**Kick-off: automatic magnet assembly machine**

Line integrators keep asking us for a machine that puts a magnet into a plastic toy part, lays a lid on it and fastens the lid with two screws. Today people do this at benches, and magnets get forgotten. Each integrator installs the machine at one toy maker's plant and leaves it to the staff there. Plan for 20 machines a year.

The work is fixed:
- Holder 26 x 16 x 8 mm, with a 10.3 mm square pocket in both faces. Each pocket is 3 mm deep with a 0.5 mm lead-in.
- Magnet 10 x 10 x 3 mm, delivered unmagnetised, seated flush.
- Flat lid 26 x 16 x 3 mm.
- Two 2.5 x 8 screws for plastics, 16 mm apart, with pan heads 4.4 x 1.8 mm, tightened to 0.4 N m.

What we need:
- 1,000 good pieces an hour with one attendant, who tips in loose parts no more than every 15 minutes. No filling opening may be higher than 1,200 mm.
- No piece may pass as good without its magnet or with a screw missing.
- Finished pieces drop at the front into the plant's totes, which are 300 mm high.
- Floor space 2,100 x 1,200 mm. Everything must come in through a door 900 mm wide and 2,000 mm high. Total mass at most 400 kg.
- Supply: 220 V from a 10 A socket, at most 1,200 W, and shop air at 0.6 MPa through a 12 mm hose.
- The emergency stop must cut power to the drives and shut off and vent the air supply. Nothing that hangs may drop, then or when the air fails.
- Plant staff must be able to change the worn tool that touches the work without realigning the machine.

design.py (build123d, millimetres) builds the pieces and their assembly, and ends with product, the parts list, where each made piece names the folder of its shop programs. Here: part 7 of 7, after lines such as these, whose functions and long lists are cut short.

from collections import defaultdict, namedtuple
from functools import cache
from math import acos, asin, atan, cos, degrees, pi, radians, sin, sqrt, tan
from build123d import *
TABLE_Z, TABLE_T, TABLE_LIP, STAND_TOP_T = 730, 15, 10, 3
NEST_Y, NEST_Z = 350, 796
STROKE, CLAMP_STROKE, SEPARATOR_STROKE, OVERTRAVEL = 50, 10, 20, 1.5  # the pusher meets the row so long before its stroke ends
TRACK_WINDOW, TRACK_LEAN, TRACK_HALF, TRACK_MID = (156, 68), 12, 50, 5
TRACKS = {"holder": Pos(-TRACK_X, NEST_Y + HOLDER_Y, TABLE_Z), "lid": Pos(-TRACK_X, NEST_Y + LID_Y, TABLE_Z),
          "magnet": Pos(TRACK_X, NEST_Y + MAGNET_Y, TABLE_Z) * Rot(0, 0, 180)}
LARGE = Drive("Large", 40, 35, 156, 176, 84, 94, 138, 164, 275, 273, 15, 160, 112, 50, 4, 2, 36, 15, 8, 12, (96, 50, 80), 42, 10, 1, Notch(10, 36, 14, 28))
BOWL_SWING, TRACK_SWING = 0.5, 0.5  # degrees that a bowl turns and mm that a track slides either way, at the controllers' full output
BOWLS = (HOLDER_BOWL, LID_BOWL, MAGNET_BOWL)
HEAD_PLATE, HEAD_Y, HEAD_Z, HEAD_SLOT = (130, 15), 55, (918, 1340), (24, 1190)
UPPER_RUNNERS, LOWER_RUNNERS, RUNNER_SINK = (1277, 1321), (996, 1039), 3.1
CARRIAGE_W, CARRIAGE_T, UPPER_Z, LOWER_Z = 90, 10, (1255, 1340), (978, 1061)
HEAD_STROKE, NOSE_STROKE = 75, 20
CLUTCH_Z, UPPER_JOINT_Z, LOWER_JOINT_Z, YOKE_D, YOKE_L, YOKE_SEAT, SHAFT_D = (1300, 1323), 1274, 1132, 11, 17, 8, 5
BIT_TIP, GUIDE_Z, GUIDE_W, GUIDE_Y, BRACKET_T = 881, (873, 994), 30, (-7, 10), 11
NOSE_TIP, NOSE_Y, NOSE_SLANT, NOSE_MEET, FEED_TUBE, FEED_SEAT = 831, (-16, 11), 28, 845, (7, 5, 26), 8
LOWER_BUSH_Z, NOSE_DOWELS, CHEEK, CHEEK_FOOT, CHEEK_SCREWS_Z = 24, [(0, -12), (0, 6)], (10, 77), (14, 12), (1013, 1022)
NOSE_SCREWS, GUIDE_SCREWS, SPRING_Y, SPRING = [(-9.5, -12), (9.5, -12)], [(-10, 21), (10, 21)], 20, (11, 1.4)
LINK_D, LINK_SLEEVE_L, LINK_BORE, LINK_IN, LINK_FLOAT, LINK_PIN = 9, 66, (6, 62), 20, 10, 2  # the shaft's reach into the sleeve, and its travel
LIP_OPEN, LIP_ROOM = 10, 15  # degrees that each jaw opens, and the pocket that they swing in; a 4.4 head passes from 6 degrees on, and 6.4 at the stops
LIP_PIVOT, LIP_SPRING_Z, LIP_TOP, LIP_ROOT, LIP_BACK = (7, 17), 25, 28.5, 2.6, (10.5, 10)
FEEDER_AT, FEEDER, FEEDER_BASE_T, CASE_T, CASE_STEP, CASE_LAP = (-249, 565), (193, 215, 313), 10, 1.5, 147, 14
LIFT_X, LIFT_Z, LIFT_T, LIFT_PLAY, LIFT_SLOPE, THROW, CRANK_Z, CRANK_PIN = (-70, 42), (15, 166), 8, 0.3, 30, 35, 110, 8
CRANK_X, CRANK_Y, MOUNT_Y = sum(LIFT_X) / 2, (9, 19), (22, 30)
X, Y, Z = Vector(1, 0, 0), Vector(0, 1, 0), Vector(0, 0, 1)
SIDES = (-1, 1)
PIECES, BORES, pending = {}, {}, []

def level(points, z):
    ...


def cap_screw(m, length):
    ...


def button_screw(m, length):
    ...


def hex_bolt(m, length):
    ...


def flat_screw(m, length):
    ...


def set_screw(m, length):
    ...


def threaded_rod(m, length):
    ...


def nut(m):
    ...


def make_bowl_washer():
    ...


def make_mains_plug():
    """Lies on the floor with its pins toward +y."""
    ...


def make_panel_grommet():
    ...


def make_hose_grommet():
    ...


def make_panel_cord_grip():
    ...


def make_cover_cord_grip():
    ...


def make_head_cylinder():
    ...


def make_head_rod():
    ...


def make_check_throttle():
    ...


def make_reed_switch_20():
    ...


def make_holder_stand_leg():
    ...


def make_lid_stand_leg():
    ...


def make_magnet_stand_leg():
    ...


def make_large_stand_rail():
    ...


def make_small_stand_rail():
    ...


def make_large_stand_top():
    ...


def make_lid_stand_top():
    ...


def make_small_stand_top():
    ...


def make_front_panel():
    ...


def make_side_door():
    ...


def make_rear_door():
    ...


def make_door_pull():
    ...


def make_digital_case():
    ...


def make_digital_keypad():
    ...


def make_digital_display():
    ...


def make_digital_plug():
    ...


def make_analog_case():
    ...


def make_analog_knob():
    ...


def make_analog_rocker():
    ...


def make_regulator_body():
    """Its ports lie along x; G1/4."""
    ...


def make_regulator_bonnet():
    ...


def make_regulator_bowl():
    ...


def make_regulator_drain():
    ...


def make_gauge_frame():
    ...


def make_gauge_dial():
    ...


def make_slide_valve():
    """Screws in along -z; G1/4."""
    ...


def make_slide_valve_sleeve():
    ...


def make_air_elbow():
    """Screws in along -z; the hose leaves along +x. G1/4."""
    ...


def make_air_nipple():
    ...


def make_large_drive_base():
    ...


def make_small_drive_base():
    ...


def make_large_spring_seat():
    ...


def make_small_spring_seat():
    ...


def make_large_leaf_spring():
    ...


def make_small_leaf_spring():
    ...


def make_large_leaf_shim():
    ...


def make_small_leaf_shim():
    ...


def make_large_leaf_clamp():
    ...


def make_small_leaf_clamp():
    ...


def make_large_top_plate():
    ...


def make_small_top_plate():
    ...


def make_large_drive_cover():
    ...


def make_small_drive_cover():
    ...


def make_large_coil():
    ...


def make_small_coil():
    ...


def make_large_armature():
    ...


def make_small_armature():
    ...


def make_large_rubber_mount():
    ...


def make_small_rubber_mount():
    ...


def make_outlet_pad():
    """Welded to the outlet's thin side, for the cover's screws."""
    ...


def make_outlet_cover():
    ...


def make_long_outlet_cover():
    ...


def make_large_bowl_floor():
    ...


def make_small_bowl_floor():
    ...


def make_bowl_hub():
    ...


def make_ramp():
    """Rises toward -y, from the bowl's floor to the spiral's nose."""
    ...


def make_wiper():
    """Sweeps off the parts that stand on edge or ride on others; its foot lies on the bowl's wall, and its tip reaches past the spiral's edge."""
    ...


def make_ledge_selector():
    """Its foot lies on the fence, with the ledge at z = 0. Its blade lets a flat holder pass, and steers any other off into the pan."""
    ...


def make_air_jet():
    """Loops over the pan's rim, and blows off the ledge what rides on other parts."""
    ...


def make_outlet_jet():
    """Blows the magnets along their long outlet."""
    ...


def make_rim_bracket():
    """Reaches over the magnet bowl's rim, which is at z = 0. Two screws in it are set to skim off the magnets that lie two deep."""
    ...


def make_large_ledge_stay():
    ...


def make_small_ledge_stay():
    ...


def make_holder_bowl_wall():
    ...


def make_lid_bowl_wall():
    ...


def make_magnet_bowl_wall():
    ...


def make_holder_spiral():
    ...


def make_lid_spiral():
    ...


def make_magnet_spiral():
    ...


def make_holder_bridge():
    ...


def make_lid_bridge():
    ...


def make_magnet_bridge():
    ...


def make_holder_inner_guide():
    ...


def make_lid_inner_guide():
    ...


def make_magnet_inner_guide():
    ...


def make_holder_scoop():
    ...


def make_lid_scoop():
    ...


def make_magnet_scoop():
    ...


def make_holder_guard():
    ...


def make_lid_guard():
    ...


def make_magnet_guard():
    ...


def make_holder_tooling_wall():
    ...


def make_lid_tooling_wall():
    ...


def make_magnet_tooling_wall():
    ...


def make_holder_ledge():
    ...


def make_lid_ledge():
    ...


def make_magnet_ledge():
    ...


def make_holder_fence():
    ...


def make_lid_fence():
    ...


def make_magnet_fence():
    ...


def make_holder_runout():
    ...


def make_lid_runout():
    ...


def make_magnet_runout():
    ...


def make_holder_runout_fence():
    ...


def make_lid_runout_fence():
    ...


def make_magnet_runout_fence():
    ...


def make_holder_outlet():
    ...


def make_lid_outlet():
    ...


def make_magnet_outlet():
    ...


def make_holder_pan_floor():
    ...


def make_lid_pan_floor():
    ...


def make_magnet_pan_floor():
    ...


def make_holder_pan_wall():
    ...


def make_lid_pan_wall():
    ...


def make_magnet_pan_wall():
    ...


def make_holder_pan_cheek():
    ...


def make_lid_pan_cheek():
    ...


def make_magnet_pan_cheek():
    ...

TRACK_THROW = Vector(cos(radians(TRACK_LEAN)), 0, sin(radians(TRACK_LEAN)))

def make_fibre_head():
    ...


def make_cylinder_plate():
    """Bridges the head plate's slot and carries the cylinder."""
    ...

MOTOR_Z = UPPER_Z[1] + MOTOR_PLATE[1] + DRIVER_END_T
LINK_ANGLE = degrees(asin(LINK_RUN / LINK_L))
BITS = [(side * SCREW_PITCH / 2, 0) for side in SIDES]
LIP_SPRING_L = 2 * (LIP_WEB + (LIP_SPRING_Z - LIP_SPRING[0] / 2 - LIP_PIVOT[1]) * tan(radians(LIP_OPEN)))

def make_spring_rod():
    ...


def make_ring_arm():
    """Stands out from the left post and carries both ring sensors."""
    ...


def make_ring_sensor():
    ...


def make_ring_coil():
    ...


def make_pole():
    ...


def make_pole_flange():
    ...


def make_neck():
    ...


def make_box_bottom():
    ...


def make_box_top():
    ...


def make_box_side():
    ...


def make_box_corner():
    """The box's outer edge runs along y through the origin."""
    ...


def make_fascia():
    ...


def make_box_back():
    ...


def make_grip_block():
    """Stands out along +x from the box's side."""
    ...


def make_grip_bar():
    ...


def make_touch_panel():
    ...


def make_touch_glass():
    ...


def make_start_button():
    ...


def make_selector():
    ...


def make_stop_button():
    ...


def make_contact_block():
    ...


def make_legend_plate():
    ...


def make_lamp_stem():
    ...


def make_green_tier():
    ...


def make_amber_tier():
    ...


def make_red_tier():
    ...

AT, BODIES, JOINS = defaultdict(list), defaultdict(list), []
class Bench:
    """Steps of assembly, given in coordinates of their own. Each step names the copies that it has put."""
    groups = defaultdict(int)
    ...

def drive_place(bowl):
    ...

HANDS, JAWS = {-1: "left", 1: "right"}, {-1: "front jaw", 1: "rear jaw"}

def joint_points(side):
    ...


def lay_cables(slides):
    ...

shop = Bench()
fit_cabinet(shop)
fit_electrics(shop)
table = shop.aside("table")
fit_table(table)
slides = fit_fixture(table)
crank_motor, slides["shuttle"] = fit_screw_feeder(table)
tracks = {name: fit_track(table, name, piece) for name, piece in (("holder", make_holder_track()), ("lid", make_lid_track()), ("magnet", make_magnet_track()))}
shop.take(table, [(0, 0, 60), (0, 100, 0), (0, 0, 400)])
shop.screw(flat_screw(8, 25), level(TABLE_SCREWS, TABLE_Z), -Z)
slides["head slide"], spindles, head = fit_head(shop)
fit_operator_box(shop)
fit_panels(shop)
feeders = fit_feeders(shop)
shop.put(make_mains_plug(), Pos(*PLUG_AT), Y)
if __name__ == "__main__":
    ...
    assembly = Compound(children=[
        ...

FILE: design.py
        AT["Spring rod"][0] * make_spring_rod(),  # Spring rod-1
        *[at * nut(6) for at in AT["Nut M6"]],  # Nut M6
        AT["Cylinder plate"][0] * make_cylinder_plate(),  # Cylinder plate-1
        *[at * cap_screw(5, 16) for at in AT["Cap screw M5x16"]],  # Cap screw M5x16
        AT["Head cylinder"][0] * make_head_cylinder(),  # Head cylinder-1
        AT["Head rod"][0] * make_head_rod(),  # Head rod-1
        *[at * make_check_throttle() for at in AT["Check throttle"]],  # Check throttle
        *[at * make_reed_switch_20() for at in AT["Reed switch 20"]],  # Reed switch 20
        AT["Ring arm"][0] * make_ring_arm(),  # Ring arm-1
        *[at * cap_screw(4, 50) for at in AT["Cap screw M4x50"]],  # Cap screw M4x50
        *[at * make_ring_sensor() for at in AT["Ring sensor"]],  # Ring sensor
        *[at * make_ring_coil() for at in AT["Ring coil"]],  # Ring coil
        *[at * make_fibre_head() for at in AT["Fibre head"]],  # Fibre head
        AT["Pole flange"][0] * make_pole_flange(),  # Pole flange-1
        AT["Pole"][0] * make_pole(),  # Pole-1
        *[at * cap_screw(8, 20) for at in AT["Cap screw M8x20"]],  # Cap screw M8x20

        AT["Fascia"][0] * make_fascia(),  # Fascia-1
        AT["Box bottom"][0] * make_box_bottom(),  # Box bottom-1
        AT["Neck"][0] * make_neck(),  # Neck-1
        *[at * cap_screw(6, 16) for at in AT["Cap screw M6x16"]],  # Cap screw M6x16
        *[at * make_box_side() for at in AT["Box side"]],  # Box side
        *[at * make_grip_bar() for at in AT["Grip bar"]],  # Grip bar
        *[at * make_grip_block() for at in AT["Grip block"]],  # Grip block
        *[at * cap_screw(6, 30) for at in AT["Cap screw M6x30"]],  # Cap screw M6x30
        AT["Box top"][0] * make_box_top(),  # Box top-1
        AT["Lamp stem"][0] * make_lamp_stem(),  # Lamp stem-1
        AT["Green tier"][0] * make_green_tier(),  # Green tier-1
        AT["Amber tier"][0] * make_amber_tier(),  # Amber tier-1
        AT["Red tier"][0] * make_red_tier(),  # Red tier-1
        *[at * make_box_corner() for at in AT["Box corner"]],  # Box corner
        AT["Touch panel"][0] * make_touch_panel(),  # Touch panel-1
        AT["Touch glass"][0] * make_touch_glass(),  # Touch glass-1
        *[at * make_legend_plate() for at in AT["Legend plate"]],  # Legend plate
        AT["Start button"][0] * make_start_button(),  # Start button-1
        AT["Selector"][0] * make_selector(),  # Selector-1
        AT["Stop button"][0] * make_stop_button(),  # Stop button-1
        *[at * make_contact_block() for at in AT["Contact block"]],  # Contact block
        AT["Box back"][0] * make_box_back(),  # Box back-1
        *[at * button_screw(3, 8) for at in AT["Button screw M3x8"]],  # Button screw M3x8
        AT["Set screw M8x25"][0] * set_screw(8, 25),  # Set screw M8x25-1
        AT["Front panel"][0] * make_front_panel(),  # Front panel-1
        *[at * make_panel_cord_grip() for at in AT["Panel cord grip"]],  # Panel cord grip
        *[at * make_panel_grommet() for at in AT["Panel grommet"]],  # Panel grommet
        AT["Hose grommet"][0] * make_hose_grommet(),  # Hose grommet-1
        *[at * make_digital_case() for at in AT["Digital case"]],  # Digital case
        *[at * make_digital_keypad() for at in AT["Digital keypad"]],  # Digital keypad
        *[at * make_digital_display() for at in AT["Digital display"]],  # Digital display
        *[at * make_digital_plug() for at in AT["Digital plug"]],  # Digital plug
        *[at * make_analog_case() for at in AT["Analog case"]],  # Analog case
        *[at * make_analog_knob() for at in AT["Analog knob"]],  # Analog knob
        *[at * make_analog_rocker() for at in AT["Analog rocker"]],  # Analog rocker
        *[at * cap_screw(4, 8) for at in AT["Cap screw M4x8"]],  # Cap screw M4x8
        AT["Regulator body"][0] * make_regulator_body(),  # Regulator body-1
        AT["Regulator bonnet"][0] * make_regulator_bonnet(),  # Regulator bonnet-1
        AT["Regulator bowl"][0] * make_regulator_bowl(),  # Regulator bowl-1
        AT["Regulator drain"][0] * make_regulator_drain(),  # Regulator drain-1
        AT["Gauge frame"][0] * make_gauge_frame(),  # Gauge frame-1
        AT["Gauge dial"][0] * make_gauge_dial(),  # Gauge dial-1
        AT["Slide valve"][0] * make_slide_valve(),  # Slide valve-1
        AT["Slide valve sleeve"][0] * make_slide_valve_sleeve(),  # Slide valve sleeve-1
        *[at * make_air_elbow() for at in AT["Air elbow"]],  # Air elbow
        AT["Air nipple"][0] * make_air_nipple(),  # Air nipple-1
        *[at * button_screw(5, 8) for at in AT["Button screw M5x8"]],  # Button screw M5x8
        AT["Rear door"][0] * make_rear_door(),  # Rear door-1
        *[at * make_door_pull() for at in AT["Door pull"]],  # Door pull
        *[at * make_side_door() for at in AT["Side door"]],  # Side door
        *[at * make_lid_stand_leg() for at in AT["Lid stand leg"]],  # Lid stand leg
        *[at * make_large_stand_rail() for at in AT["Large stand rail"]],  # Large stand rail
        AT["Lid stand top"][0] * make_lid_stand_top(),  # Lid stand top-1
        *[at * make_large_drive_base() for at in AT["Large drive base"]],  # Large drive base
        *[at * make_large_rubber_mount() for at in AT["Large rubber mount"]],  # Large rubber mount
        *[at * make_large_spring_seat() for at in AT["Large spring seat"]],  # Large spring seat
        *[at * cap_screw(8, 35) for at in AT["Cap screw M8x35"]],  # Cap screw M8x35
        *[at * threaded_rod(10, 105) for at in AT["Threaded rod M10x105"]],  # Threaded rod M10x105
        *[at * nut(10) for at in AT["Nut M10"]],  # Nut M10
        *[at * make_large_coil() for at in AT["Large coil"]],  # Large coil
        *[at * make_large_top_plate() for at in AT["Large top plate"]],  # Large top plate
        *[at * make_large_armature() for at in AT["Large armature"]],  # Large armature
        *[at * flat_screw(8, 30) for at in AT["Countersunk screw M8x30"]],  # Countersunk screw M8x30
        *[at * make_large_leaf_spring() for at in AT["Large leaf spring"]],  # Large leaf spring
        *[at * make_large_leaf_shim() for at in AT["Large leaf shim"]],  # Large leaf shim
        *[at * make_large_leaf_clamp() for at in AT["Large leaf clamp"]],  # Large leaf clamp
        *[at * cap_screw(12, 35) for at in AT["Cap screw M12x35"]],  # Cap screw M12x35
        *[at * make_large_drive_cover() for at in AT["Large drive cover"]],  # Large drive cover
        *[at * button_screw(4, 10) for at in AT["Button screw M4x10"]],  # Button screw M4x10
        *[at * make_cover_cord_grip() for at in AT["Cover cord grip"]],  # Cover cord grip
        *[at * cap_screw(8, 12) for at in AT["Cap screw M8x12"]],  # Cap screw M8x12
        *[at * make_bowl_hub() for at in AT["Bowl hub"]],  # Bowl hub
        *[at * make_large_bowl_floor() for at in AT["Large bowl floor"]],  # Large bowl floor
        AT["Lid bowl wall"][0] * make_lid_bowl_wall(),  # Lid bowl wall-1
        *[at * make_ramp() for at in AT["Ramp"]],  # Ramp
        AT["Lid spiral"][0] * make_lid_spiral(),  # Lid spiral-1
        *[at * make_wiper() for at in AT["Wiper"]],  # Wiper
        AT["Lid pan floor"][0] * make_lid_pan_floor(),  # Lid pan floor-1
        AT["Lid scoop"][0] * make_lid_scoop(),  # Lid scoop-1
        AT["Lid pan wall"][0] * make_lid_pan_wall(),  # Lid pan wall-1
        AT["Lid pan cheek"][0] * make_lid_pan_cheek(),  # Lid pan cheek-1
        *[at * make_large_ledge_stay() for at in AT["Large ledge stay"]],  # Large ledge stay
        AT["Lid ledge"][0] * make_lid_ledge(),  # Lid ledge-1
        AT["Lid fence"][0] * make_lid_fence(),  # Lid fence-1
        AT["Lid runout"][0] * make_lid_runout(),  # Lid runout-1
        AT["Lid runout fence"][0] * make_lid_runout_fence(),  # Lid runout fence-1
        AT["Lid outlet"][0] * make_lid_outlet(),  # Lid outlet-1
        *[at * make_outlet_pad() for at in AT["Outlet pad"]],  # Outlet pad
        AT["Lid bridge"][0] * make_lid_bridge(),  # Lid bridge-1
        AT["Lid guard"][0] * make_lid_guard(),  # Lid guard-1
        AT["Lid tooling wall"][0] * make_lid_tooling_wall(),  # Lid tooling wall-1
        AT["Lid inner guide"][0] * make_lid_inner_guide(),  # Lid inner guide-1
        AT["Outlet cover"][0] * make_outlet_cover(),  # Outlet cover-1
        *[at * make_air_jet() for at in AT["Air jet"]],  # Air jet
        *[at * make_bowl_washer() for at in AT["Bowl washer"]],  # Bowl washer
        *[at * cap_screw(12, 30) for at in AT["Cap screw M12x30"]],  # Cap screw M12x30
        *[at * button_screw(6, 12) for at in AT["Button screw M6x12"]],  # Button screw M6x12
        *[at * make_holder_stand_leg() for at in AT["Holder stand leg"]],  # Holder stand leg
        AT["Large stand top"][0] * make_large_stand_top(),  # Large stand top-1
        AT["Holder bowl wall"][0] * make_holder_bowl_wall(),  # Holder bowl wall-1
        AT["Holder spiral"][0] * make_holder_spiral(),  # Holder spiral-1
        AT["Holder pan floor"][0] * make_holder_pan_floor(),  # Holder pan floor-1
        AT["Holder scoop"][0] * make_holder_scoop(),  # Holder scoop-1
        AT["Holder pan wall"][0] * make_holder_pan_wall(),  # Holder pan wall-1
        AT["Holder pan cheek"][0] * make_holder_pan_cheek(),  # Holder pan cheek-1
        AT["Holder ledge"][0] * make_holder_ledge(),  # Holder ledge-1
        AT["Holder fence"][0] * make_holder_fence(),  # Holder fence-1
        AT["Holder runout"][0] * make_holder_runout(),  # Holder runout-1
        AT["Holder runout fence"][0] * make_holder_runout_fence(),  # Holder runout fence-1
        AT["Holder outlet"][0] * make_holder_outlet(),  # Holder outlet-1
        AT["Holder bridge"][0] * make_holder_bridge(),  # Holder bridge-1
        AT["Holder guard"][0] * make_holder_guard(),  # Holder guard-1
        AT["Holder tooling wall"][0] * make_holder_tooling_wall(),  # Holder tooling wall-1
        AT["Holder inner guide"][0] * make_holder_inner_guide(),  # Holder inner guide-1
        *[at * make_ledge_selector() for at in AT["Ledge selector"]],  # Ledge selector
        *[at * make_long_outlet_cover() for at in AT["Long outlet cover"]],  # Long outlet cover
        *[at * make_magnet_stand_leg() for at in AT["Magnet stand leg"]],  # Magnet stand leg
        *[at * make_small_stand_rail() for at in AT["Small stand rail"]],  # Small stand rail
        AT["Small stand top"][0] * make_small_stand_top(),  # Small stand top-1
        AT["Small drive base"][0] * make_small_drive_base(),  # Small drive base-1
        *[at * make_small_rubber_mount() for at in AT["Small rubber mount"]],  # Small rubber mount
        *[at * make_small_spring_seat() for at in AT["Small spring seat"]],  # Small spring seat
        *[at * threaded_rod(6, 70) for at in AT["Threaded rod M6x70"]],  # Threaded rod M6x70
        AT["Small coil"][0] * make_small_coil(),  # Small coil-1
        AT["Small top plate"][0] * make_small_top_plate(),  # Small top plate-1
        AT["Small armature"][0] * make_small_armature(),  # Small armature-1
        *[at * flat_screw(6, 25) for at in AT["Countersunk screw M6x25"]],  # Countersunk screw M6x25
        *[at * make_small_leaf_spring() for at in AT["Small leaf spring"]],  # Small leaf spring
        *[at * make_small_leaf_shim() for at in AT["Small leaf shim"]],  # Small leaf shim
        *[at * make_small_leaf_clamp() for at in AT["Small leaf clamp"]],  # Small leaf clamp
        AT["Small drive cover"][0] * make_small_drive_cover(),  # Small drive cover-1
        AT["Small bowl floor"][0] * make_small_bowl_floor(),  # Small bowl floor-1
        AT["Magnet bowl wall"][0] * make_magnet_bowl_wall(),  # Magnet bowl wall-1
        AT["Magnet spiral"][0] * make_magnet_spiral(),  # Magnet spiral-1
        AT["Magnet pan floor"][0] * make_magnet_pan_floor(),  # Magnet pan floor-1
        AT["Magnet scoop"][0] * make_magnet_scoop(),  # Magnet scoop-1
        AT["Magnet pan wall"][0] * make_magnet_pan_wall(),  # Magnet pan wall-1
        AT["Magnet pan cheek"][0] * make_magnet_pan_cheek(),  # Magnet pan cheek-1
        *[at * make_small_ledge_stay() for at in AT["Small ledge stay"]],  # Small ledge stay
        AT["Magnet ledge"][0] * make_magnet_ledge(),  # Magnet ledge-1
        AT["Magnet fence"][0] * make_magnet_fence(),  # Magnet fence-1
        AT["Magnet runout"][0] * make_magnet_runout(),  # Magnet runout-1
        AT["Magnet runout fence"][0] * make_magnet_runout_fence(),  # Magnet runout fence-1
        AT["Magnet outlet"][0] * make_magnet_outlet(),  # Magnet outlet-1
        AT["Magnet bridge"][0] * make_magnet_bridge(),  # Magnet bridge-1
        AT["Magnet guard"][0] * make_magnet_guard(),  # Magnet guard-1
        AT["Magnet tooling wall"][0] * make_magnet_tooling_wall(),  # Magnet tooling wall-1
        AT["Magnet inner guide"][0] * make_magnet_inner_guide(),  # Magnet inner guide-1
        AT["Rim bracket"][0] * make_rim_bracket(),  # Rim bracket-1
        *[at * hex_bolt(4, 40) for at in AT["Hex bolt M4x40"]],  # Hex bolt M4x40
        AT["Outlet jet"][0] * make_outlet_jet(),  # Outlet jet-1
        AT["Mains plug"][0] * make_mains_plug(),  # Mains plug-1
    ])

    # stroke, newtons at 0.5 MPa and at 0.6 MPa, mm a second. The head's are for lifting its 61 N; it drives down with 157 N.
    AIR = {"holder pusher": (STROKE, 57, 68, 250), "magnet blade": (SEPARATOR_STROKE, 57, 68, 150), "lid blade": (STROKE, 57, 68, 150),
           "clamp": (CLAMP_STROKE, 100, 120, 100), "ejector": (STROKE, 57, 68, 300), "shuttle": (SEPARATOR_STROKE, 57, 68, 130), "head slide": (HEAD_STROKE, 132, 158, 200)}
    crank_at = Vector(FEEDER_AT[0] + CRANK_X, FEEDER_AT[1], TABLE_Z + CRANK_Z)

    def spindle_joints(side):
        hand, (upper, lower) = HANDS[side], (point + Y * NEST_Y for point in joint_points(side))
        across = X.rotate(Axis.Y, side * LINK_ANGLE)
        return [{"name": f"{hand} spindle", "type": "hinge", "on": "head slide", "moves": f"{hand} spindle", "at": upper + Z * (MOTOR_Z - UPPER_JOINT_Z), "axis": -Z,
                 "after": {f"{hand} float": 0}},  # it runs up with its link sprung out
                {"name": f"{hand} upper cross", "type": "hinge", "on": f"{hand} spindle", "moves": f"{hand} upper cross", "at": upper, "axis": Y},
                {"name": f"{hand} link", "type": "hinge", "on": f"{hand} upper cross", "moves": f"{hand} link", "at": upper, "axis": across},
                {"name": f"{hand} float", "type": "slide", "on": f"{hand} link", "moves": f"{hand} shaft", "at": spindles[side].low, "axis": (upper - lower).normalized(), "range": [0, LINK_FLOAT]},
                {"name": f"{hand} lower cross", "type": "hinge", "on": f"{hand} shaft", "moves": f"{hand} lower cross", "at": lower, "axis": across},
                {"name": f"{hand} bit", "type": "turn-slide", "on": "head slide", "moves": f"{hand} bit", "at": lower, "axis": -Z, "range": {"slide": [-LINK_FLOAT - 0.3, 0]}}]

    def in_nose(y, z):
        return [0, NEST_Y + y, NOSE_TIP + z]

    def both(joint, value):
        return {f"{hand} {joint}": value for hand in HANDS.values()}

    def shake(share):
        return {**{f"{name} bowl": share * BOWL_SWING for name in TRACKS}, **{f"{name} track": share * TRACK_SWING for name in TRACKS}}

    product = {
        "name": "Three-bowl magnet assembly machine with twin screwdriver head",
        "yearly": 20,
        "pieces": {name: PIECES[name] for name in AT},
        "bodies": dict(BODIES),
        # Dowels are m6 in H7, a light drive fit drawn at its nominal size, in holes that are blind below
        # Screws on bowls, tracks, spindles, slides and crank, and the cylinders' noses, are set with threadlocker, which is not listed as a join
        "joins": JOINS,
        "tolerances": {
            # These pairs are lined up and screwed together, and their two dowel holes are then reamed through both
            "together": [["Fixture base", "Table plate"], ["Deck", "Nest"], ["Portal beam", "Head plate"]],
            # A spare nose fits any bit guide, so their dowel holes have close positions
            **{name: {"features": [{"at": at, "size": "H7", "position": 0.02} for at in level(NOSE_DOWELS, z)]} for name, z in (("Bit guide", 2), ("Nose", GUIDE_Z[0] - NOSE_TIP - 2))}},
        "joints": [
            *[{"name": name, "type": "slide", "on": "frame", "moves": name, "at": slides[name].at, "axis": slides[name].way, "range": [0, AIR[name][0]]} for name in AIR],
            {"name": "nose", "type": "slide", "on": "frame", "moves": "nose", "at": [0, NEST_Y + HEAD_Y, LOWER_RUNNERS[0]], "axis": -Z, "range": [0, NOSE_STROKE]},
            *[joint for side in SIDES for joint in spindle_joints(side)],
            *[{"name": jaw, "type": "hinge", "on": "nose", "moves": jaw, "at": in_nose(side * LIP_PIVOT[0], LIP_PIVOT[1]), "axis": X * side, "range": [0, LIP_OPEN]} for side, jaw in JAWS.items()],
            {"name": "crank", "type": "hinge", "on": "frame", "moves": "crank", "at": crank_at, "axis": Y},
            {"name": "lift blade", "type": "slide", "on": "frame", "moves": "lift blade", "at": crank_at, "axis": Z, "range": [0, 2 * THROW]},
            # A bowl has no pivot: it twists on its leaves and rises up to 0.26 as it does
            *[{"name": f"{b.name} bowl", "type": "hinge", "on": "frame", "moves": f"{b.name} bowl", "at": (drive_place(b) * Pos(0, 0, b.drive.deck + 60)).position,
               "axis": Z * -b.hand, "range": [-BOWL_SWING, BOWL_SWING]} for b in BOWLS],
            # A track has no guide and no stops: it swings on two parallel packs of leaves
            *[{"name": f"{name} track", "type": "slide", "on": "frame", "moves": f"{name} track", "at": (place * Pos(-TRACK_HALF, 0, TRACK_MID)).position,
               "axis": Bench(place).way(TRACK_THROW), "range": [-TRACK_SWING, TRACK_SWING]} for name, place in TRACKS.items()]],
        "loops": [
            *[{"between": [f"{HANDS[side]} lower cross", f"{HANDS[side]} bit"], "at": joint_points(side)[1] + Y * (NEST_Y + 4 * ear), "axis": Y} for side in SIDES for ear in SIDES],
            {"between": ["lift blade", "crank"], "type": "slot", "at": crank_at - Z * THROW, "axis": Y, "along": X}],
        "followers": [{"joint": "nose", "between": [head["bracket"], head["collar"], head["stop"]], "toward": 1}],
        "springs": [{"copy": head["spring"], "from": ["nose", [0, NEST_Y + SPRING_Y, GUIDE_Z[1]]], "to": ["head slide", [0, NEST_Y + SPRING_Y, UPPER_Z[1]]]},
                    {"copy": head["jaw_spring"], **{end: [JAWS[side], in_nose(side * LIP_SPRING_L / 2, LIP_SPRING_Z)] for end, side in zip(("from", "to"), SIDES)}},
                    *[{"copy": s.spring, "from": [f"{HANDS[side]} shaft", s.low], "to": [f"{HANDS[side]} link", s.high]} for side, s in spindles.items()],
                    *[{"copy": leaf, "from": ["frame", low], "to": [f"{name} bowl", high]} for name, (_, leaves) in feeders.items() for leaf, low, high in leaves]],
        # The tracks' leaves are clamped at both ends, not just pressed aside
        "bends": [pair for _, pairs in tracks.values() for pair in pairs],
        "stops": [{"joint": "head slide", "at": HEAD_STROKE, "between": [head["plate"], head["absorber"]]},
                  {"joint": "nose", "at": NOSE_STROKE, "between": [head["bracket"], head["stop"]]},
                  *[{"joint": f"{HANDS[side]} float", "at": at, "between": spindles[side].stop} for side in SIDES for at in (0, LINK_FLOAT)],
                  *[{"joint": JAWS[side], "at": at, "between": head["jaws"][side]} for side in SIDES for at in (0, LIP_OPEN)]],
        "drives": [
            *[{"joint": name, "by": slides[name].by, "rated": rated, "peak": peak, "speed": speed} for name, (_, rated, peak, speed) in AIR.items()],
            *[{"joint": f"{HANDS[side]} spindle", "by": spindles[side].by, "rated": 0.7, "peak": 1.2, "speed": 4800} for side in SIDES],
            {"joint": "crank", "by": crank_motor, "rated": 1.5, "peak": 3, "speed": 180},
            # The magnets only pull, in pulses, and resonance makes the swing; their torque, force and speed are amplitudes
            *[{"joint": f"{b.name} bowl", "by": feeders[b.name][0], "rated": 20 if b.drive is LARGE else 8, "peak": 30 if b.drive is LARGE else 12, "speed": 160} for b in BOWLS],
            *[{"joint": f"{name} track", "by": tracks[name][0], "rated": 40, "peak": 60, "speed": 160} for name in TRACKS]],
        "tools": [{"on": f"Driver bit-{k + 1}", "at": [x, NEST_Y, BIT_TIP], "payload_kg": 0.02} for k, (x, _) in enumerate(BITS)],
        "carries": [{"on": [floor], "newtons": newtons} for floor, newtons in (("Large bowl floor-1", 50), ("Large bowl floor-2", 50), ("Small bowl floor-1", 30))],
        # Supply rails
        #   220 V 10 A: plug, floor gland, earth-leakage breaker, mains terminals. Electrical plate, frame, table and front panel each have an earth screw,
        #     and so has each bowl's and track's base, on the third core of its lead.
        #   220 V switched: through the contactor to three bowl controllers (3 A) and three track controllers (1.5 A), each with a lead to its electromagnet.
        #   24 V 20 A (11 A in use, 16 A at most): from the power supply through fuse terminals to the PLC, safety relay, touch panel, lamp, sensors and field terminals.
        #   24 V switched: through the contactor's other poles to the feeder fuse (1.25 A) and relay, and to the two motor drivers (8 A; a motor takes 3.9 A,
        #     6.5 A at the clutch's highest setting).
        # Drives
        #   Spindle motors: a driver each, with phases and Hall sensors in one 8 mm cable. Crank motor (0.9 A): feeder relay, in series with the fuse and the feeder switch.
        #   Cylinders and screw blast: seven 5/2 valves and a double 3/2 (0.1 A a coil) on PLC outputs, by the multipole cable. Check throttles hold the head when the air fails.
        #   Six air jets on bowls and tracks: a throttle each on the manifold; they blow while the dump valve is on.
        # Inputs, through the field terminals to the PLC (31 of 32)
        #   14 reed switches, 6 track sensors, two fibre amplifiers and a sensor at the three feeding slides, the magnet sensor, the nest sensor, the screw rail's sensor,
        #   2 ring sensors, start button, selector and the safety relay's third contact; a run lead goes to each bowl controller.
        # Inputs on the input module (2 of 8)
        #   The load output of each motor driver, which switches when the clutch's torque is reached.
        # Emergency stop
        #   The stop button opens the safety relay. One contact drops the contactor, one the dump valve by a cable of its own, and one tells the PLC. The start button resets it.
        # A cable of several cores is drawn as one, to the first of its terminals
        "cables": lay_cables(slides),
        "order": shop.steps,
        "show": [{"move": {**shake(1), "crank": 180, "clamp": CLAMP_STROKE, "holder pusher": STROKE, "shuttle": SEPARATOR_STROKE}, "seconds": 1},
                 {"move": {**shake(0), "crank": 360, "magnet blade": SEPARATOR_STROKE, "lid blade": STROKE}, "seconds": 1},
                 {"move": {"lid blade": 0, "head slide": 64, **both("spindle", 90), **both("float", 0)}, "seconds": 1},
                 {"move": {"head slide": HEAD_STROKE, **both("spindle", 360), **both("float", 2), **dict.fromkeys(JAWS.values(), LIP_OPEN)}, "seconds": 1},
                 {"move": dict.fromkeys(["head slide", "shuttle", "clamp", "holder pusher", *both("float", 0), *JAWS.values()], 0), "seconds": 1},
                 {"move": {"ejector": STROKE, "magnet blade": 0}, "seconds": 0.5},
                 {"move": {"ejector": 0}, "seconds": 0.5}],
        "spec": {"grams": 340000, "volts": 220, "watts": 1200},
    }
